# Hand-operated DN25 vacuum shut-off valve with bolted flanges

## Who needs it
Technicians who run roughing, vent and exhaust lines on vacuum equipment. They need to isolate a line by hand and see at a glance whether it is open. Dust settles in these lines, so they are brushed through.

## Use
- Opens or shuts in one movement, between two firm ends of travel, and stays where it is left.
- Passes a 22 mm cleaning brush.
- Conductance for air in high vacuum: at least 10 l/s.
- Worked with gloves: 25 mm of finger room over the pipe flanges.
- At most 150 N at the handle's end. The operating parts must take 16 N m, also against the ends of travel.

## Fits into
- A 114 mm gap between two DN25 flanges (ISO 1609, GB/T 6070): 70 mm outside, four M6 bolts on a 55 mm circle, tightened to 5 N m.
- These flanges are flat and smooth over their whole face. No centring ring is used.
- Their bolt holes sit at any angle, yet the handle must stand upright.
- Room: 80 mm above the pipe's axis; 160 mm sideways from the valve's middle.
- Mass: under 2 kg, as light lines carry it.

## Conditions
- From 1.3 × 10⁻⁷ mbar to 16 bar at room temperature; air and nitrogen.
- Under vacuum, -30 to 150 °C at the seals. The grip stays in room air.
- Leak rate: at most 10⁻⁶ mbar l/s, through the shut valve and to the outside.
- No zinc, brass, paint or grease inside. No pocket closed off from the vacuum while the valve is open.

## Service
- Seats and seals can be renewed in the workshop with hand tools.

## Business
- 2,000 a year.
- Middle price: cost matters, but a leak costs the customer more than the valve.

# The design

## What the line asks of the valve

Conductance sets the bore. For air, a 25 mm bore 114 mm long gives 12.1 × 2.5³ / 11.4 = 16.6 l/s, in series with its opening at 11.6 × 4.9 = 57 l/s: 12.9 l/s together. A 20 mm bore gives 6.9 l/s and fails. I take 25 mm straight through.

The load cases are:
- 16 bar inside, or one atmosphere outside;
- 16 N m at the handle, also against a stop;
- four M6 flange bolts at 5 N m, about 4 kN each, so 16 kN per end.

## Keeping the bore clear

| Closing element | For | Against |
|---|---|---|
| Ball | full bore, quarter turn | seats rub and wear |
| Butterfly disc | short, light | a 5 mm disc blocks 125 of 491 mm² and stops the brush |
| Gate | full bore | its pocket collects dust; many turns by hand |

The ball wins. It floats between two PTFE seats, which needs no trunnions.

The seats touch it between radii 13 and 14.5 mm. With a 40 mm ball, the shut seat band and the bore's rounded lip stay about 0.9 mm apart on the sphere. On a 38 mm ball they would overlap and leak.

One atmosphere pushes the ball with only about 67 N, so vacuum tightness must come from preload. Each seat is squeezed 0.1 mm, and an O-ring behind it follows wear. I estimate that about 200 N remains after creep, still to be tested.

## Opening the housing for new seats

A two-piece body with a screwed insert needs a large sealed thread. I clamp a centre body between two end caps with four M8 studs on a 46 mm square. At 7 N m each stud pulls about 4.5 kN, 18 kN in all. Pressure parts the joint with 1.6 × π/4 × 48.8² = 3.0 kN.

The caps stop metal to metal, so the joint fixes the O-ring squeeze at 25%, not the fitter.

## Upright handle, bolt holes anywhere

A fixed flange would tie the handle to the holes in the pipe. Each end therefore has a 45 mm collar with a loose ring behind it. The ring passes over the collar, and a 2 mm wire sprung into the collar's rim holds it captive. Bolt load goes from ring to wire to collar, at about 16,000 / 127 = 126 MPa on the ring's seat.

The face O-ring, 28 × 3, sits in a groove 2.3 mm deep and is squeezed about 22% when the faces meet.

Cap and collar could be one casting. I weld them from two pieces: the sealing face is then wrought bar without casting pores, and the cap's wax die has no undercut between lugs and collar. The seam lies in the bore, 12 mm behind the face, so the socket gap behind it is open to the outside air.

## Turning the ball without a leak at the stem

The stem goes in from inside. Its 15 mm shoulder cannot pass the 11.2 mm hole, so pressure cannot blow it out. An O-ring squeezed 27% is the vacuum seal; PTFE packing above it can be tightened.

A PEEK bush carries the handle's side load. The lever lands on its top, which stops vacuum from drawing the stem in.

The lever drives two flats over 3 mm of height. Pressure at their ends is 16,000 / (2 × 3 × 3.6² / 3) = about 620 MPa. Annealed 316 yields at 205 MPa; 17-4PH aged to H1150 holds 725 MPa.

## Fingers over the flange

A straight lever would leave about 8 mm above the flange. A crank lifts the grip 21.5 mm and leaves 29.8 mm. The price is twist: about 12 N m in a 20 × 3 mm strip, 3 × 12,000 / (20 × 3²) = 200 MPa of shear. Soft 304 would yield, so the strip is 420, hardened.

A tab bent down at the tail meets a stop on the body at each end of the 90° travel. At 16 N m it pushes with 16,000 / 14 = 1,140 N. That bends the stop's root at about 1,140 × 3.5 × 6 / (4.5 × 6²) = 148 MPa and twists the lever's tail at about 300 MPa of shear, where hardened 420 takes over 600. Friction holds the lever in between.

## Gas that must get out

A 3 mm hole in the ball's slot joins the body cavity to the bore. A 1.5 mm hole in each seat vents the room between its two O-rings. The small corner between the seat's heel and its O-ring would still be closed, so a 1 mm slot through the heel opens it to the bore. The face O-ring closes off a like corner, between the floor and the inner wall of its groove; that wall still needs such a slot.

## Making 2,000 a year

Cutting the centre body from a 62 mm square block would leave about 0.65 kg, against 0.21 kg cast, and bring the valve to about 2 kg. At this volume wax dies pay for the body and caps; bar work suits the round pieces.

| Piece | Material | Process | What it asks |
|---|---|---|---|
| Body, end caps | 316 | investment cast, machined | stock on sealing faces, 1 mm cast radii |
| Collars | 316L | turned, welded | face and groove cut after welding |
| Flange rings | 304 | turned, drilled | chamfered edges |
| Retaining wires | 301 spring steel | coiled | an open gap |
| Ball | 17-4PH | turned, milled, polished | slot open at both ends |
| Stem | 17-4PH | turned, milled | a run-out below the thread |
| Seats, thrust washer, packing | PTFE | turned from tube; seats also drilled and slotted | ring shapes |
| Gland bush | PEEK | turned | bore and outside in one chucking |
| Gland nut | 304 | turned from hexagon bar | thread relief |
| Lever | 420 | laser cut, bent, hardened | bend radius 4.5 mm; hole broached after bending |
| Sleeve | PVC | moulded over the lever | pins to steady the lever |
| Studs | 304 | drawn wire, rolled threads | shank near the pitch diameter |

Bought: FKM O-rings, M8 nuts, the M10 lever nut and spring washers.

## Order of assembly

1. Weld collars to caps, then face and groove them. Clean all inside pieces.
2. Put thrust washer and O-ring on the stem; push it up through the neck. Fit packing, bush and gland nut.
3. With the stem at shut, slide the ball onto its tang.
4. Fit seats, O-rings and caps; tighten the studs crosswise to 7 N m.
5. Fit the sleeved lever and check both stops.
6. Slide on the rings, spring in the wires, fit the face O-rings and leak test.

## Renewing seats and seals

1. Vent the line on both sides of the valve, then open the ball to empty its cavity.
2. Undo the flange bolts and take the valve to the bench.
3. Slide the rings back, spring out the wires and take the rings off.
4. Undo the studs and draw off the caps, seats and O-rings.
5. For the stem's seals, turn the ball to shut and slide it off the tang. Take off lever, gland nut and bush, and push the stem inwards.
6. Fit the new parts as in the order of assembly, up to the leak test.

## Check against the brief

| Target | Verdict |
|---|---|
| 22 mm brush | met: 25 mm |
| 10 l/s | met by calculation: 12.9 l/s |
| One movement, firm ends | met: 90° between stops; the lever lies along the pipe when open |
| Stays where left | to be tested |
| 25 mm finger room | met: 29.8 mm |
| 150 N at the handle's end | 113 N at 16 N m; breakaway torque to be tested |
| Parts take 16 N m | met by calculation at room temperature: the stem's flats govern, at about 620 MPa against 725; the body's stop sees about 148 against 205, and the ball's slot about 170 against 725. In 316, which yields at about 160 at 150 °C, the slot would give, so the ball is 17-4PH like the stem, though dearer to machine. At 150 °C the casting's 160 leaves the stop under a tenth to spare, so a wider stop has to be worked out before release; hot use is to be tested |
| 114 mm gap | met across the collars |
| Handle upright at any hole angle | met: rings turn freely |
| Seal on fully flat flanges | met: the ring's front stays 0.5 mm behind the collar's face |
| 80 mm high, 160 mm sideways | met: 70.3 and 143.3 mm |
| Under 2 kg | met: about 1.5 kg, summed from the volumes |
| 16 bar and vacuum | to be tested |
| -30 to 150 °C | to be tested, with a low-temperature FKM |
| Leak rate | to be tested |
| Clean materials, no closed pocket when open | materials met; cavity, seat backs and the corners between the seats' heels and their O-rings are vented, but the inner corner of each face groove, under its O-ring, is not, a miss: a 1 mm slot through the groove's inner wall, down to its floor, must open it to the bore. Pump-down to be tested |
| Workshop service | met, with the valve off the pipe |
| Middle price | not costed: needs quotes for the castings, turned parts and welding at 2,000 a year |

Weak spots:
- The cap lugs would reach about 195 MPa with the stud nuts at 14 N m; the casting yields at 205, and at about 160 when at 150 °C. The nuts are therefore tightened to 7 N m: that halves the stress to about 98 MPa, and 18 kN still holds against 3.0 kN. Over-tightening bends the lugs, and heat may slacken the joint: the clamping load left after heating to 150 °C must be measured.
- Only 0.65 mm of metal separates each bolt hole from the ring's counterbore, less at the mouth. The standard fixes the bolt circle and collar. The bolts pull about 4.4 mm outside the middle of the ring's seat on the wire and tip the ring, so its bending at the holes under 4 kN a bolt is still to be worked out; if it yields, the ring must be thicker or of stronger steel.
- The 70 mm rings and flanges block the studs, so the seats cannot be changed in the line.
- A shut ball traps gas in its cavity and releases it on opening. That gas can be at 16 bar, so the service steps have the line vented and the ball opened before the valve comes off.
- At 16 bar the downstream seat carries about 8 MPa, and nearly 10 with the 200 N of preload. PTFE creeps at that load when hot, so 16 bar is meant for room temperature only, where the seat's creep is also to be tested.

design.py (build123d, millimetres) builds the pieces and their assembly, and ends with product, the parts list, where each made piece names the folder of its shop programs. Its other words: bodies: what moves as one, the first standing still; joins: how the copies of a body hold; joints: a tree, each at 0 in the pose drawn; after: joints that move first; holds_by: the pair that keeps a setting, or hand, or load; stops: copies that meet at the end of a range; order: each copy with the way it comes from, and how far; show: about six seconds of the product at work; stands: false if it is held, hung or bolted down; mounted: what a wall, door or bench holds; slack: loose by nature, but captive; part_of: the larger machine; in_place: wound, tied or threaded where it sits; yearly: how many are made in a year; spec: the ratings, loads, sizes and flows of such a product.

FILE: design.py
"""Manual three-piece vacuum ball valve, DN25, with loose ISO flanges. The pipe lies along x."""
from math import cos, hypot, radians, sin, sqrt, tan

from build123d import *


BORE = 25
FACE = 57  # middle of the valve to each sealing face
EDGE, BREAK, THREAD_LEAD = 0.5, 0.2, 0.8  # chamfers on turned edges
LEAD_IN_ANGLE = 30
LEAD_IN_SLOPE = tan(radians(LEAD_IN_ANGLE))
CAST_R = 1  # radius on cast edges
PLAY, FIT = 0.1, 0.05  # clearance of an easy and of a close fit
SNUG = 0.04  # what is clamped tight is drawn so far into its mate

# Studs, on a square round the pipe. Nuts are tightened to 7 N m (4.5 kN each), with the caps hard on the body.
# With one upper stud out and the other nuts 2 slack, the open valve's body swings clear on the second upper stud.
STUD_AT, STUD_HOLE = 23, 8.5
STUD_D, STUD_PITCH, STUD_SHANK, STUD_L, STUD_THREAD = 8, 1.25, 7.14, 78, 14  # threads rolled on 9/32 inch wire
STUD_CIRCLE_R = hypot(STUD_AT, STUD_AT)
STUD_NUT = (STUD_D, 13, 6.8)  # thread, across flats, height
STUD_WASHER = (8.1, 13.1, 1.6)  # bore, outside, thickness

# O-rings (ISO 3601 G) of the body joints and behind the seats: squeezed 25% to a metal stop, grooves 79% full
CORD, CORD_DEPTH, CORD_ROOM = 1.8, 1.35, 2.4
BODY_SEAL_BORE, SEAT_SEAL_BORE = 43.7, 30

# Body; heights are from the pipe's axis
BODY_END, BARREL_D, BAND_D, BAND_FROM, BAND_RAMP = 19, 49, 53, 12.5, 2.5
PANEL_AT, PANEL_H = 25.5, 12.5
EAR_R, EAR_T = 7.5, 5.5
NECK_D, NECK_TOP, NECK_FILLET = 22.5, 38, 2
LUG_LOW, LUG_TOP = 33, 36.5
LOCK_W, LOCK_REACH, RIB_T, RIB_REACH = 8.5, 17, 3, 15
STOP_REACH, STOP_W, STOP_LOW, STOP_TOP = 15.5, 6, 32.5, 37
CAVITY_D, POCKET_D, POCKET_FLOOR, SPIGOT_END = 42, 44, 13.5, 18
RECESS_D, RECESS_FLOOR = POCKET_D + 2 * CORD_ROOM, SPIGOT_END - CORD_DEPTH  # takes the O-ring and the cap's spigot
STEM_HOLE, THRUST_SEAT_D, THRUST_TOP = 11.2, 15.5, 23  # the stem runs clear of this hole
LEAD_IN = 0.8  # takes the stem's O-ring into its hole
BOX_D, BOX_FLOOR, TAP_DEPTH = 15, 26.5, 7.5  # the box is plain to above the packing

# End cap; lengths are from the middle of the valve
CAP_D, CAP_FRONT, CAP_BACK, CAP_LUG_R, CAP_LUG_TAPER, CAP_LUG_BLEND = 55, 19.5, 28.5, 8, 22, 2
STUB_D, STUB_FILLET, STUB_END = 32, 3, 41
CAP_FACE_D, SPIGOT_D = BAND_D - 2 * EDGE, RECESS_D - PLAY
HEEL_D = 30.2  # of the seat; its O-ring is stretched onto it
SPIGOT_BORE, CAP_FLOOR = HEEL_D + 2 * CORD_ROOM, SPIGOT_END - PLAY + CORD_DEPTH
SOCKET_D, WELD_AT = 29, 45  # the cap's nose bottoms in the collar's socket and is welded there from the bore
NOSE_D = SOCKET_D - FIT
AXIS = STUD_AT + CAP_LUG_R  # out of its pipe, the valve rests on the lugs of its caps

# Collar, wire and ring: loose flange GB/T 6070 DN25, which seals on a flat mating face. Its M6 bolts are tightened to 5 N m (4 kN each)
COLLAR_D, COLLAR_T = 45, 9
WIRE_D, WIRE_BACK = 2, 3
RING_D, RING_T, RING_RECESS_D = 70, 8, COLLAR_D + WIRE_D + PLAY
RING_BORE, RING_RECESS, WIRE_ARC = 45.2, 3.5, 350
COLLAR_LEAD, RING_LEAD = 2, 0.5  # tapers that lead the ring onto the collar and over the wire
BOLT_CIRCLE, BOLT_HOLE, BOLTS = 55, 6.6, 4
GROOVE_IN, GROOVE_OUT = 29, 37.5
GROOVE_DEPTH, FACE_SEAL_BORE, FACE_CORD = 2.3, 28, 3  # face O-ring, squeezed 22% by the mating flange

# Ball and seats
BALL_D, BALL_END, BALL_LIP_R = 40, 15.3, 0.8
SLOT_W, SLOT_FLOOR, VENT_D = 6, 15, 3  # the floor lies deeper than the tang can reach, so the vent stays open
SEAT_BORE, SEAT_D, SEAT_FRONT = 26, POCKET_D - PLAY, POCKET_FLOOR + 2 * PLAY
SEAT_BACK, HEEL_END = CAP_FLOOR - CORD_DEPTH, CAP_FLOOR + SNUG
SEAT_VENT_D, SEAT_VENT_AT = 1.5, 19.5
HEEL_SLOT_W = 1
SQUEEZE = 0.1  # of each new seat between ball and cap; its O-ring follows wear and shrinkage

# Stem and gland
STEM_THREAD, STEM_PITCH, STEM_TOP = 10, 1.25, 57
JOURNAL_D, LEVER_FLATS, STEM_RUN_OUT = 11, 7, 3
STEM_D, STEM_FLATS = JOURNAL_D - FIT, LEVER_FLATS - FIT
TANG_LOW, SHOULDER_D, SHOULDER_LOW, THRUST_T = 16, 15, 20.5, 1
STEM_GROOVE_D, STEM_GROOVE_LOW, STEM_GROOVE_W = 9, 24.2, 2
STEM_CORD = 1.5  # O-ring in that groove, squeezed 27%
PACKING_H = 3.5
BUSH_AT, BUSH_FOOT = BOX_FLOOR + PACKING_H, 3
GLAND_D, GLAND_PITCH, GLAND_AF, GLAND_H, GLAND_HEAD = 16, 1, 17, 11, 3.5
GLAND_BORE, RELIEF_D, RELIEF_W = 12.6, 14.6, 2
LEVER_NUT = (STEM_THREAD, 14, 8)
LEVER_WASHER = (10.2, 16.2, 2)

# Lever and sleeve
LEVER_AT, LEVER_L, LEVER_W, LEVER_T, BEND_R = 44.5, 142, 20, 3, 4.5
CRANK_AT, CRANK_ANGLE, CRANK_RISE = 19, 68, 21.5
TAB_AT, TAB_W, TAB_DROP, TAPER_FROM = 12.5, 8, LEVER_AT - STOP_LOW, 3
LEVER_HOLE = STEM_THREAD + 2 * PLAY
BEND_K = 0.43  # place of the neutral layer in a bend
SLEEVE_WALL, SLEEVE_R, SLEEVE_LIP = 1.25, 1.8, 9.5
STEADY_D, STEADY_AT = 2.5, (60, 95, 130)  # holes underneath, left by the pins that steady the lever in the mould

CRACKED = 5
RING_BACK = STUD_L / 2
RING_LIFT = RING_D / 2 - AXIS
RING_TURNS = (14, 4)
RING_SLIDE = FACE - WIRE_BACK - WIRE_D / 2 + RING_RECESS - RING_T - RING_BACK

UP = (Align.CENTER, Align.CENTER, Align.MIN)


def boss(d, low, high, mode=Mode.ADD):
    """Adds a round on the z axis, between two heights, to the part being built."""
    with Locations((0, 0, low)):
        Cylinder(d / 2, high - low, align=UP, mode=mode)


def bore(d, low, high):
    boss(d, low, high, Mode.SUBTRACT)


def hexagon(across, height):
    """A hexagon standing on z = 0, its corners chamfered at 30 degrees."""
    flat, corner = across / 2, across / sqrt(3) + PLAY
    drop = (corner - flat) * tan(radians(30))
    with BuildPart() as part:
        with BuildSketch():
            RegularPolygon(flat, 6, major_radius=False)
        extrude(amount=height)
        with BuildSketch(Plane.XZ):
            Polygon((0, 0), (flat - PLAY, 0), (corner, drop), (corner, height - drop), (flat - PLAY, height), (0, height), align=None)
        revolve(axis=Axis.Z, mode=Mode.INTERSECT)
    return part.part


def body_form():
    """The outside of the body as it is cast."""
    barrel, band, neck = BARREL_D / 2, BAND_D / 2, NECK_D / 2
    with BuildPart() as ears:
        with BuildSketch(Plane.YZ):
            with Locations((STUD_AT / 2, STUD_AT / 2)):
                SlotCenterToCenter(STUD_CIRCLE_R, 2 * EAR_R, rotation=45)
            Polygon((0, 0), (STUD_AT, STUD_AT), (STUD_AT, STUD_AT + EAR_R), (0, STUD_AT + EAR_R), align=None)
            mirror(about=Plane.YZ)
        extrude(amount=EAR_T / 2, both=True)
        fillet(ears.edges().filter_by(Plane.YZ), CAST_R)
        Cylinder(barrel, 2 * BODY_END, rotation=(0, 90, 0))
        fillet(ears.edges(Select.NEW), CAST_R)
    with BuildPart() as lock_lug:
        with Locations((LOCK_REACH / 2, 0, LUG_LOW)):
            Box(LOCK_REACH, LOCK_W, LUG_TOP - LUG_LOW, align=UP)
        fillet(lock_lug.edges(), CAST_R)
    with BuildPart() as form:
        # Barrel and neck, blended
        Cylinder(barrel, 2 * BODY_END, rotation=(0, 90, 0))
        boss(NECK_D, 0, NECK_TOP)
        fillet(form.edges().filter_by(GeomType.BSPLINE), NECK_FILLET)
        add(ears)
        # A band at each end, and a rating panel between them on each side
        with BuildSketch():
            Polygon((BAND_FROM, band), (BODY_END, band), (BODY_END, CAVITY_D / 2), (BAND_FROM - BAND_RAMP, CAVITY_D / 2), align=None)
            fillet(vertices().group_by(Axis.X)[1], CAST_R)
            mirror(about=Plane.YZ)
        revolve(axis=Axis.X)
        Box(2 * BAND_FROM, 2 * PANEL_AT, PANEL_H)
        # Lugs for a lever lock at open and shut, each on a rib
        with PolarLocations(0, 2, start_angle=-90, angular_range=180):
            add(lock_lug)
        with BuildSketch(Plane.XZ):
            Polygon((0, 0), (BODY_END - CAST_R, 0), (BODY_END - CAST_R, band), (RIB_REACH, LUG_LOW), (0, LUG_LOW), align=None)
        with BuildSketch(Plane.YZ):
            Polygon((0, LUG_LOW), (-RIB_REACH, LUG_LOW), (-STUD_AT, band), (0, band), align=None)
        extrude(amount=RIB_T / 2, both=True)
        # Stop for the lever's tab at open
        with BuildSketch(Plane.XY.offset(STOP_LOW)):
            Polygon((0, -TAB_W / 2), (-STOP_REACH, -TAB_W / 2), (-STOP_REACH, -TAB_W / 2 - STOP_W), (0, EDGE - neck), align=None)
            fillet(vertices().group_by(Axis.X)[0], EDGE)
            mirror(about=Plane((0, 0, 0), z_dir=(1, 1, 0)))
        extrude(amount=STOP_TOP - STOP_LOW, dir=(0, 0, 1))
    return form.part


def make_body():
    with BuildPart() as body:
        add(body_form())
        chamfer(body.edges().group_by(Axis.X)[0] + body.edges().group_by(Axis.X)[-1] + body.edges().group_by(Axis.Z)[-1], EDGE)
        Cylinder(CAVITY_D / 2, 2 * BODY_END, rotation=(0, 90, 0), mode=Mode.SUBTRACT)
        with Locations((BODY_END, 0, 0), (-BODY_END, 0, 0)):
            for d, floor in (POCKET_D, POCKET_FLOOR), (RECESS_D, RECESS_FLOOR):
                Cylinder(d / 2, 2 * (BODY_END - floor), rotation=(0, 90, 0), mode=Mode.SUBTRACT)
        # Neck: thrust seat and lead-in from inside; stem hole, packing box and gland thread from above
        bore(THRUST_SEAT_D, 0, THRUST_TOP)
        for d, floor in (STEM_HOLE, 0), (BOX_D, BOX_FLOOR), (GLAND_D, NECK_TOP - TAP_DEPTH):
            bore(d, floor, NECK_TOP)
        chamfer(body.edges().group_by(Axis.Z)[-1].sort_by(SortBy.RADIUS)[0], BREAK)
        with Locations((0, 0, THRUST_TOP)):
            Cone(STEM_HOLE / 2 + LEAD_IN * LEAD_IN_SLOPE, STEM_HOLE / 2, LEAD_IN, align=UP, mode=Mode.SUBTRACT)
        with Locations((0, STUD_AT, STUD_AT), (0, -STUD_AT, STUD_AT)):
            Cylinder(STUD_HOLE / 2, EAR_T, rotation=(0, 90, 0), mode=Mode.SUBTRACT)
    return body.part


def cap_form():
    """The outside of an end cap as it is cast; z runs along the pipe from the middle of the valve."""
    taper = radians(CAP_LUG_TAPER)
    tip = (STUD_CIRCLE_R + CAP_LUG_R * sin(taper), CAP_LUG_R * cos(taper))
    root = (STUB_D / 2, tip[1] + (tip[0] - STUB_D / 2) * tan(taper))
    with BuildSketch() as lug:
        with BuildLine():
            flanks = Polyline(tip, root, (root[0], -root[1]), (tip[0], -tip[1]))
            ThreePointArc(flanks @ 1, (STUD_CIRCLE_R + CAP_LUG_R, 0), tip)
        make_face()
    with BuildPart() as form:
        with BuildSketch(Plane.XY.offset(CAP_FRONT)):
            with PolarLocations(0, 4, start_angle=45):
                add(lug.sketch)
            Circle(CAP_D / 2)
            fillet(edges().filter_by(GeomType.LINE).vertices().sort_by_distance((0, 0, 0))[:8], CAP_LUG_BLEND)
        extrude(amount=CAP_BACK - CAP_FRONT)
        fillet(form.edges().filter_by(Plane.XY), CAST_R)
        boss(STUB_D, CAP_BACK, STUB_END)
        fillet(form.edges(Select.LAST).sort_by(Axis.Z)[0], STUB_FILLET)
    return form.part


def make_end_cap():
    with BuildPart() as cap:
        add(cap_form())
        boss(CAP_FACE_D, BODY_END, CAP_FRONT)
        boss(SPIGOT_D, SPIGOT_END, BODY_END)
        chamfer(cap.edges().sort_by(Axis.Z)[0], BREAK)
        boss(NOSE_D, STUB_END, WELD_AT)
        chamfer(cap.edges().sort_by(Axis.Z)[-1], BREAK)
        bore(SPIGOT_BORE, 0, CAP_FLOOR)
        bore(BORE, 0, WELD_AT)
        with GridLocations(2 * STUD_AT, 2 * STUD_AT, 2, 2):
            Hole(STUD_HOLE / 2)
    return cap.part


def make_collar():
    rim, back = COLLAR_D / 2, FACE - COLLAR_T
    with BuildPart() as collar:
        boss(COLLAR_D, back + COLLAR_LEAD, FACE)
        chamfer(collar.edges().sort_by(Axis.Z)[-1], EDGE)
        with Locations((0, 0, back)):
            Cone(rim - COLLAR_LEAD * LEAD_IN_SLOPE, rim, COLLAR_LEAD, align=UP)
        boss(STUB_D, STUB_END + PLAY, FACE)
        bore(SOCKET_D, STUB_END, WELD_AT)
        chamfer(collar.edges().group_by(Axis.Z)[0].sort_by(SortBy.RADIUS)[0], BREAK)
        bore(BORE, WELD_AT, FACE)
        with BuildSketch(Plane.XY.offset(FACE)):
            Circle(GROOVE_OUT / 2)
            Circle(GROOVE_IN / 2, mode=Mode.SUBTRACT)
        extrude(amount=-GROOVE_DEPTH, mode=Mode.SUBTRACT)
        with Locations((0, 0, FACE - WIRE_BACK)):
            Torus(rim, WIRE_D / 2, mode=Mode.SUBTRACT)
    return collar.part


def make_flange_ring():
    recess = RING_RECESS_D / 2
    with BuildPart() as ring:
        Cylinder(RING_D / 2, RING_T, align=UP)
        chamfer(ring.edges().filter_by(GeomType.CIRCLE), EDGE)
        # The recess ends in a seat of the wire's own radius
        bore(RING_RECESS_D, RING_T - RING_RECESS, RING_T)
        fillet(ring.edges(Select.LAST).sort_by(Axis.Z)[0], WIRE_D / 2)
        with Locations((0, 0, RING_T - RING_LEAD)):
            Cone(recess, recess + RING_LEAD * LEAD_IN_SLOPE, RING_LEAD, align=UP, mode=Mode.SUBTRACT)
        bore(RING_BORE, 0, RING_T)
        chamfer(ring.edges().group_by(Axis.Z)[0].sort_by(SortBy.RADIUS)[0], EDGE)
        with PolarLocations(BOLT_CIRCLE / 2, BOLTS):
            Hole(BOLT_HOLE / 2)
    return ring.part


def make_retaining_wire():
    # An open hoop in the collar's rim groove, which the ring pulls on
    with BuildPart() as wire:
        with BuildSketch(Plane.XZ), Locations((COLLAR_D / 2, 0)):
            Circle(WIRE_D / 2)
        revolve(axis=Axis.Z, revolution_arc=WIRE_ARC)
    return wire.part


def make_ball():
    with BuildPart() as ball:
        Sphere(BALL_D / 2, rotation=(0, 90, 0))
        Box(2 * BALL_END, 2 * BALL_D, 2 * BALL_D, mode=Mode.INTERSECT)
        fillet(ball.faces().filter_by(GeomType.PLANE).edges(), BALL_LIP_R)  # the lips ride over the seats
        Cylinder(BORE / 2, BALL_D, rotation=(0, 90, 0), mode=Mode.SUBTRACT)
        with Locations((0, 0, SLOT_FLOOR)):
            Box(SLOT_W, BALL_D, BALL_D, align=UP, mode=Mode.SUBTRACT)
        Cylinder(VENT_D / 2, BALL_D, align=UP, mode=Mode.SUBTRACT)  # lets the body's cavity pump down
    return ball.part


def make_seat():
    with BuildPart() as seat:
        boss(SEAT_D, SEAT_FRONT, SEAT_BACK)
        chamfer(seat.edges().sort_by(Axis.Z)[0], EDGE)
        boss(HEEL_D, SEAT_BACK, HEEL_END)
        bore(SEAT_BORE, 0, HEEL_END)
        with Locations((0, 0, SNUG - SQUEEZE)):
            Sphere(BALL_D / 2, mode=Mode.SUBTRACT)
        with Locations((0, SEAT_VENT_AT)):
            bore(SEAT_VENT_D, 0, SEAT_BACK)  # lets the room between the two O-rings pump down
        with Locations((0, HEEL_D / 2, SEAT_BACK)):
            Box(HEEL_SLOT_W, HEEL_D / 2, HEEL_END - SEAT_BACK, align=UP, mode=Mode.SUBTRACT)  # opens the corner between heel and O-ring to the bore
    return seat.part


def plain_ring(inside, outside, height):
    with BuildPart() as ring:
        Cylinder(outside / 2, height, align=UP)
        Hole(inside / 2)
    return ring.part


THRUST_WASHER = (JOURNAL_D, SHOULDER_D, THRUST_T)
PACKING = (JOURNAL_D, BOX_D - FIT, PACKING_H)
BUSH_H = LEVER_AT - PLAY - BUSH_AT


def make_thrust_washer():
    return plain_ring(*THRUST_WASHER)


def make_packing():
    return plain_ring(*PACKING)


def make_gland_bush():
    # Its foot presses the packing, its bore carries the stem, and its top holds lever and stem up against vacuum
    with BuildPart() as bush:
        boss(BOX_D - FIT, 0, BUSH_FOOT)
        boss(GLAND_BORE - FIT, BUSH_FOOT, BUSH_H)
        bore(JOURNAL_D, 0, BUSH_H)
    return bush.part


def make_stem():
    with BuildPart() as stem:
        boss(STEM_D, TANG_LOW, LEVER_AT)
        chamfer(stem.edges().sort_by(Axis.Z)[-1], BREAK)
        boss(STEM_THREAD, LEVER_AT, STEM_TOP)
        chamfer(stem.edges().sort_by(Axis.Z)[-1], THREAD_LEAD)
        boss(SHOULDER_D, TANG_LOW, THRUST_TOP - THRUST_T)
        with BuildSketch(Plane.XY.offset(STEM_GROOVE_LOW)):
            Circle(SHOULDER_D / 2)
            Circle(STEM_GROOVE_D / 2, mode=Mode.SUBTRACT)
        extrude(amount=STEM_GROOVE_W, mode=Mode.SUBTRACT)
        # Tang, across the ball's bore
        with BuildSketch(), GridLocations(SLOT_W - PLAY + SHOULDER_D, 0, 2, 1):
            Rectangle(SHOULDER_D, SHOULDER_D)
        extrude(amount=SHOULDER_LOW, mode=Mode.SUBTRACT)
        # Flats, along the lever
        with BuildSketch(Plane.XY.offset(LEVER_AT)), GridLocations(0, STEM_FLATS + STEM_D, 1, 2):
            Rectangle(STEM_D, STEM_D)
        extrude(amount=STEM_TOP - LEVER_AT, mode=Mode.SUBTRACT)
    return stem.part


def make_gland_nut():
    shank = GLAND_H - GLAND_HEAD
    with BuildPart() as gland:
        Cylinder(GLAND_D / 2, shank - RELIEF_W, align=UP)
        chamfer(gland.edges().sort_by(Axis.Z)[0], THREAD_LEAD)
        Cylinder(RELIEF_D / 2, shank, align=UP)
        with Locations((0, 0, shank)):
            add(hexagon(GLAND_AF, GLAND_HEAD))
        Hole(GLAND_BORE / 2)
    return gland.part


def lever_line():
    """Corners of the middle line of the lever's strip in x and z: tab end, tail, foot and top of the crank, start of the round tip."""
    mid = LEVER_T / 2
    top = CRANK_AT + CRANK_RISE / tan(radians(CRANK_ANGLE))
    return [(-TAB_AT - mid, -TAB_DROP), (-TAB_AT - mid, mid), (CRANK_AT, mid), (top, mid + CRANK_RISE), (LEVER_L - LEVER_W / 2, mid + CRANK_RISE)]


def make_lever():
    _, (tab, mid), *crank = lever_line()
    heel, bend = BEND_R - TAB_AT, BEND_R + mid  # where the tab's bend begins, and the bends' middle radius
    arc = radians(90) * (BEND_R + BEND_K * LEVER_T)

    def width(angle):
        """The tail narrows evenly, right round its bend, to the stop tab."""
        return TAB_W + (LEVER_W - TAB_W) * arc * (1 - angle / 90) / (arc - heel - TAPER_FROM)

    with BuildPart() as lever:
        # Crank and grip
        with BuildLine(Plane.XZ) as path:
            FilletPolyline((-TAPER_FROM, mid), *crank, radius=bend)
        with BuildSketch(Plane.YZ.offset(-TAPER_FROM)), Locations((0, mid)):
            Rectangle(LEVER_W, LEVER_T)
        sweep(path=path.wire())
        with Locations((crank[-1][0], 0, CRANK_RISE)):
            Cylinder(LEVER_W / 2, LEVER_T, align=UP)
        # Tail, its bend and the stop tab
        with BuildSketch():
            Polygon((heel, -width(0) / 2), (-TAPER_FROM, -LEVER_W / 2), (-TAPER_FROM, LEVER_W / 2), (heel, width(0) / 2), align=None)
        extrude(amount=LEVER_T)
        for angle in range(0, 91, 15):
            with BuildSketch(Pos(heel, 0, -BEND_R) * Rot(0, -90 - angle, 0)), Locations((bend, 0)):
                Rectangle(LEVER_T, width(angle))
        loft()
        with Locations((tab, 0, -TAB_DROP)):
            Box(LEVER_T, TAB_W, TAB_DROP - BEND_R, align=UP)
        # A double-D hole takes the stem
        with BuildSketch():
            Circle(LEVER_HOLE / 2)
            Rectangle(LEVER_W, LEVER_FLATS, mode=Mode.INTERSECT)
        extrude(amount=LEVER_T, mode=Mode.SUBTRACT)
    return lever.part


def sleeve_form():
    """The outside of the sleeve, from its mouth on the crank to the tip."""
    *_, foot, top, tip = [Vector(x, 0, z) for x, z in lever_line()]
    slope = (top - foot).normalized()
    mouth = top - slope * SLEEVE_LIP
    wide, thick = LEVER_W + 2 * SLEEVE_WALL, LEVER_T + 2 * SLEEVE_WALL
    with BuildPart() as sleeve:
        with BuildLine() as path:
            FilletPolyline(mouth, top, tip, radius=BEND_R + LEVER_T / 2)
        with BuildSketch(Plane(mouth, x_dir=(0, 1, 0), z_dir=slope)):
            RectangleRounded(wide, thick, SLEEVE_R)
        sweep(path=path.wire())
        with BuildSketch(Plane(tip, x_dir=(0, 1, 0), z_dir=(1, 0, 0))):
            RectangleRounded(wide, thick, SLEEVE_R)
            split(bisect_by=Plane.YZ, keep=Keep.BOTTOM)
        revolve(axis=Axis(tip, (0, 0, 1)), revolution_arc=180)
    return sleeve.part


def make_sleeve():
    with BuildPart() as sleeve:
        add(sleeve_form())
        add(make_lever(), mode=Mode.SUBTRACT)
        with Locations([(x, 0) for x in STEADY_AT]):
            bore(STEADY_D, 0, CRANK_RISE)
    return sleeve.part


def make_stud():
    with BuildPart() as stud:
        boss(STUD_D, STUD_L / 2 - STUD_THREAD, STUD_L / 2)
        chamfer(stud.edges().sort_by(Axis.Z)[-1], THREAD_LEAD)
        mirror(about=Plane.XY)
        Cylinder(STUD_SHANK / 2, STUD_L - 2 * STUD_THREAD)
    return stud.part


def make_nut(thread, across, height):
    with BuildPart() as nut:
        add(hexagon(across, height))
        Hole(thread / 2)
    return nut.part


def make_spring_washer(inside, outside, thickness):
    with BuildPart() as washer:
        add(plain_ring(inside, outside, thickness))
        with Locations((outside / 2, 0, 0)):
            Box(outside, EDGE, thickness, align=UP, mode=Mode.SUBTRACT)
    return washer.part


def make_o_ring(inside, cord):
    with BuildPart() as ring:
        Torus((inside + cord) / 2, cord / 2)
    return ring.part


if __name__ == "__main__":
    middle = Pos(0, 0, AXIS)
    ends = [middle * Rot(0, way, 0) for way in (-90, 90)]  # z points out along the pipe
    turned = middle * Rot(0, 0, CRACKED - 90)
    square = GridLocations(2 * STUD_AT, 2 * STUD_AT, 2, 2).locations
    cap, collar, ring, wire = make_end_cap(), make_collar(), make_flange_ring(), make_retaining_wire()
    seat, face_seal = make_seat(), make_o_ring(FACE_SEAL_BORE, FACE_CORD)
    seat_seal, body_seal = make_o_ring(SEAT_SEAL_BORE, CORD), make_o_ring(BODY_SEAL_BORE, CORD)
    stud, washer, nut = make_stud(), make_spring_washer(*STUD_WASHER), make_nut(*STUD_NUT)
    assembly = Compound(children=[
        middle * make_body(),  # Body-1
        *[end * cap for end in ends],  # End cap
        *[end * collar for end in ends],  # Collar
        *[Pos(0, 0, RING_LIFT) * end * Pos(0, 0, RING_BACK) * Rot(0, 0, -turn) * ring for end, turn in zip(ends, RING_TURNS)],  # Flange ring
        *[end * Pos(0, 0, FACE - WIRE_BACK) * Rot(0, 0, 90) * wire for end in ends],  # Retaining wire
        *[end * Pos(0, 0, FACE - GROOVE_DEPTH + FACE_CORD / 2) * face_seal for end in ends],  # Face O-ring
        *[end * seat for end in ends],  # Seat
        *[end * Pos(0, 0, SEAT_BACK + CORD_DEPTH / 2) * seat_seal for end in ends],  # Seat O-ring
        *[end * Pos(0, 0, RECESS_FLOOR + CORD_DEPTH / 2) * body_seal for end in ends],  # Body gasket
        turned * make_ball(),  # Ball-1
        turned * make_stem(),  # Stem-1
        middle * Pos(0, 0, THRUST_TOP - THRUST_T) * make_thrust_washer(),  # Thrust washer-1
        middle * Pos(0, 0, STEM_GROOVE_LOW + STEM_GROOVE_W / 2) * make_o_ring(STEM_GROOVE_D, STEM_CORD),  # Stem O-ring-1
        middle * Pos(0, 0, BOX_FLOOR) * make_packing(),  # Packing-1
        middle * Pos(0, 0, BUSH_AT - SNUG) * make_gland_bush(),  # Gland bush-1
        middle * Pos(0, 0, BUSH_AT + BUSH_FOOT - 2 * SNUG) * Rot(0, 0, 45) * make_gland_nut(),  # Gland nut-1
        turned * Pos(0, 0, LEVER_AT) * make_lever(),  # Lever-1
        turned * Pos(0, 0, LEVER_AT) * make_sleeve(),  # Sleeve-1
        turned * Pos(0, 0, LEVER_AT + LEVER_T) * make_spring_washer(*LEVER_WASHER),  # Lever washer-1
        turned * Pos(0, 0, LEVER_AT + LEVER_T + LEVER_WASHER[2]) * Rot(0, 0, 5) * make_nut(*LEVER_NUT),  # Lever nut-1
        *[middle * Rot(0, 90, 0) * place * stud for place in square],  # Stud
        *[end * place * Pos(0, 0, CAP_BACK) * washer for end in ends for place in square],  # Stud washer
        *[end * place * Pos(0, 0, CAP_BACK + STUD_WASHER[2]) * nut for end in ends for place in square],  # Stud nut
    ])


def made(folder, material, finish, **more):
    return {"folder": folder, "material": material, "finish": finish, **more}


def thread(male, d, pitch, low, high):
    return {"male": male, "d": d, "pitch": pitch, "from": [0, 0, low], "to": [0, 0, high]}


def put(copy, way, travel=30):
    return {"put": [copy], "from": way, "travel": travel}


def four(name, end):
    return [f"{name}-{4 * end - k}" for k in range(4)]


ABOVE = [0, 0, 1]
OUT = {1: [-1, 0, 0], 2: [1, 0, 0]}
SHUT, OPEN = -CRACKED, 90 - CRACKED
RATED_BAR, BREAKAWAY_NM = 16, 16

product = {
    "name": "Manual ISO flange vacuum ball valve DN25",
    "yearly": 2000,
    "pieces": {
        "Body": made("body", "stainless steel 316", "stainless steel", threads=[thread(False, GLAND_D, GLAND_PITCH, NECK_TOP - TAP_DEPTH, NECK_TOP)]),
        "End cap": made("end_cap", "stainless steel 316", "stainless steel"),
        "Collar": made("collar", "stainless steel 316L", "stainless steel"),
        "Flange ring": made("flange_ring", "stainless steel 304", "bright stainless steel"),
        "Retaining wire": made("retaining_wire", "stainless spring steel 301", "stainless steel", flexible=True),
        "Ball": made("ball", "stainless steel 17-4PH", "polished stainless steel"),
        "Stem": made("stem", "stainless steel 17-4PH", "stainless steel", threads=[thread(True, STEM_THREAD, STEM_PITCH, LEVER_AT + STEM_RUN_OUT, STEM_TOP)]),
        "Gland nut": made("gland_nut", "stainless steel 304", "stainless steel", threads=[thread(True, GLAND_D, GLAND_PITCH, 0, GLAND_H - GLAND_HEAD - RELIEF_W)]),
        "Seat": made("seat", "PTFE", "white plastic"),
        "Gland bush": made("gland_bush", "PEEK", "#5a5348 plastic"),
        "Thrust washer": made("thrust_washer", "PTFE", "white plastic"),
        "Packing": made("packing", "PTFE", "white plastic"),
        "Lever": made("lever", "stainless steel 420", "stainless steel"),  # hardened after bending: soft strip would yield at crank and tab
        "Sleeve": made("sleeve", "PVC", "#3f7fbf plastic"),  # plasticised PVC
        "Face O-ring": {"bought": f"ORING {FACE_SEAL_BORE}x{FACE_CORD}", "material": "rubber FKM"},
        "Stem O-ring": {"bought": f"ORING {STEM_GROOVE_D}x{STEM_CORD}", "material": "rubber FKM"},
        "Seat O-ring": {"bought": f"ORING {SEAT_SEAL_BORE}x{CORD}", "material": "rubber FKM"},
        "Body gasket": {"bought": f"ORING {BODY_SEAL_BORE}x{CORD}", "material": "rubber FKM"},
        "Stud": made("stud", "stainless steel 304", "bright stainless steel",
                     threads=[thread(True, STUD_D, STUD_PITCH, way * (STUD_L / 2 - STUD_THREAD), way * STUD_L / 2) for way in (-1, 1)]),
        "Stud nut": {"bought": "ISO4032 M8", "material": "stainless steel 304", "finish": "stainless steel"},
        "Stud washer": {"bought": "spring washer GB/T 859 M8, A2", "material": "stainless steel 304", "finish": "stainless steel"},
        "Lever washer": {"bought": "spring washer GB/T 859 M10, A2", "material": "stainless steel 304", "finish": "stainless steel"},
        "Lever nut": {"bought": "small hexagon nut JIS B 1181 M10x1.25, A2", "material": "stainless steel 304", "finish": "stainless steel",
                      "threads": [thread(False, STEM_THREAD, STEM_PITCH, 0, LEVER_NUT[2])]},
    },
    "bodies": {
        "housing": ["Body-1"],  # with the gland nut, which a spanner can turn up to 0.5 further in
        # The ball floats along its slot between the seats, and the O-ring may slip on either face
        "rotor": ["Ball-1", "Stem-1", "Stem O-ring-1", "Lever-1", "Sleeve-1", "Lever washer-1", "Lever nut-1"],
        **{f"ring {n}": [f"Flange ring-{n}"] for n in OUT},
    },
    "joins": [
        ["Sleeve-1", "Lever-1", "overmould"],
        *[[f"Collar-{n}", f"End cap-{n}", "weld"] for n in OUT],  # TIG: all round from the bore, stitched outside; the collar is faced and grooved afterwards
        *[[f"Retaining wire-{n}", f"Collar-{n}", "snap"] for n in OUT],
        *[[f"Face O-ring-{n}", f"Collar-{n}", "press"] for n in OUT],
    ],
    "joints": [
        # Both seats and the packing hold the setting by friction; one pair is named
        {"name": "lever", "type": "hinge", "on": "housing", "moves": "rotor", "at": [0, 0, AXIS], "axis": ABOVE, "range": [SHUT, OPEN], "holds_by": ["Seat-1", "Ball-1"]},
        # Each ring is loose and captive, with no pivot: a hand centres it and slides it up to its wire, where it turns all round.
        *[{"name": f"ring {n}", "type": "turn-slide", "on": "housing", "moves": f"ring {n}", "at": [0, 0, AXIS + RING_LIFT / 2], "axis": way,
           "range": [0, RING_SLIDE], "after": {f"ring {n}.turn": 180}, "slack": True} for n, way in OUT.items()],
    ],
    "stops": [{"joint": "lever", "at": angle, "between": ["Lever-1", "Body-1"]} for angle in (SHUT, OPEN)],
    "order": [
        *[{"group": f"end {n}", "steps": [{"put": [f"End cap-{n}"]}, put(f"Collar-{n}", way)]} for n, way in OUT.items()],
        {"group": "stem", "steps": [{"put": ["Stem-1"]}, put("Thrust washer-1", ABOVE, 40), {"put": ["Stem O-ring-1"], "in_place": "opened"}]},
        {"group": "handle", "steps": [{"put": ["Lever-1"]}, put("Sleeve-1", [sin(radians(CRACKED)), -cos(radians(CRACKED)), 0], LEVER_L)]},
        {"put": ["Body-1"]},
        {"put": ["@stem"], "path": [[0, 0, -(TANG_LOW + STEM_TOP) / 2], [-40, 0, 0]]},
        put("Packing-1", ABOVE, 40), put("Gland bush-1", ABOVE), put("Gland nut-1", ABOVE),
        put("Ball-1", [cos(radians(CRACKED)), sin(radians(CRACKED)), 0], 45),
        *[put(name, way) for n, way in OUT.items() for name in (f"Seat-{n}", f"Seat O-ring-{n}", f"Body gasket-{n}", f"@end {n}")],
        {"put": four("Stud", 1), "from": OUT[1], "travel": 100},
        *[{"put": four(name, n), "from": way, "travel": 35} for name in ("Stud washer", "Stud nut") for n, way in OUT.items()],
        put("@handle", ABOVE), put("Lever washer-1", ABOVE), put("Lever nut-1", ABOVE),
        *[{"put": [f"Flange ring-{n}"], "path": [[0, 0, -RING_LIFT], [30 * way[0], 0, 0]]} for n, way in OUT.items()],
        *[{"put": [f"Retaining wire-{n}"], "in_place": "opened"} for n in OUT],
        *[put(f"Face O-ring-{n}", way) for n, way in OUT.items()],
    ],
    "show": [
        {"move": {f"ring {n}.turn": 180 for n in OUT}, "seconds": 1.2},
        {"move": {f"ring {n}.slide": RING_SLIDE for n in OUT}, "seconds": 0.8},
        {"move": {"lever": OPEN}, "seconds": 2},
        {"move": {"lever": SHUT}, "seconds": 2},
    ],
    "stands": False,
    "mounted": ["Collar-1", "Collar-2"],  # in use the rings clamp them to the pipe
    "part_of": "vacuum line",
    "spec": {
        "mates": [
            # Each collar seals by its own O-ring on a flat face, and takes no centring ring
            *[[f"Collar-{n}", "flat-faced flange DN25, GB/T 6070", [way[0] * FACE, 0, AXIS], way] for n, way in OUT.items()],
            *[[f"Flange ring-{n}", f"PCD {BOLT_CIRCLE}"] for n in OUT],
        ],
        "vacuum": ["Body-1", "End cap-1", "End cap-2", "Collar-1", "Collar-2"],
        "wetted": ["Body-1", "Ball-1", "Stem-1", "Thrust washer-1", "Stem O-ring-1", *[f"{name}-{n}" for name in ("End cap", "Collar", "Seat", "Seat O-ring", "Body gasket", "Face O-ring") for n in OUT]],
        "meets": ["air", "N2"],
        "mbar": 1.3e-7,
        "bar": RATED_BAR,
        "range_c": [-30, 150],  # at the seals, whose FKM is a low-temperature grade (GLT); the sleeve stands in room air and bears 60 C
        "flows": [{"of": "air", "bar": RATED_BAR, "in": [2 - FACE, 0, AXIS], "out": [FACE - 2, 0, AXIS], "open": {"lever": OPEN}, "shut": {"lever": SHUT}, "bore": BORE}],
        "work": [{"drive": "lever", "by": "arm", "out": "lever", "travel": 90, "newtons": 1000 * BREAKAWAY_NM}],
        "loads": [{"in": "Body-1", "bar": RATED_BAR}, {"joint": "lever", "newton_metres": BREAKAWAY_NM}],
    },
}
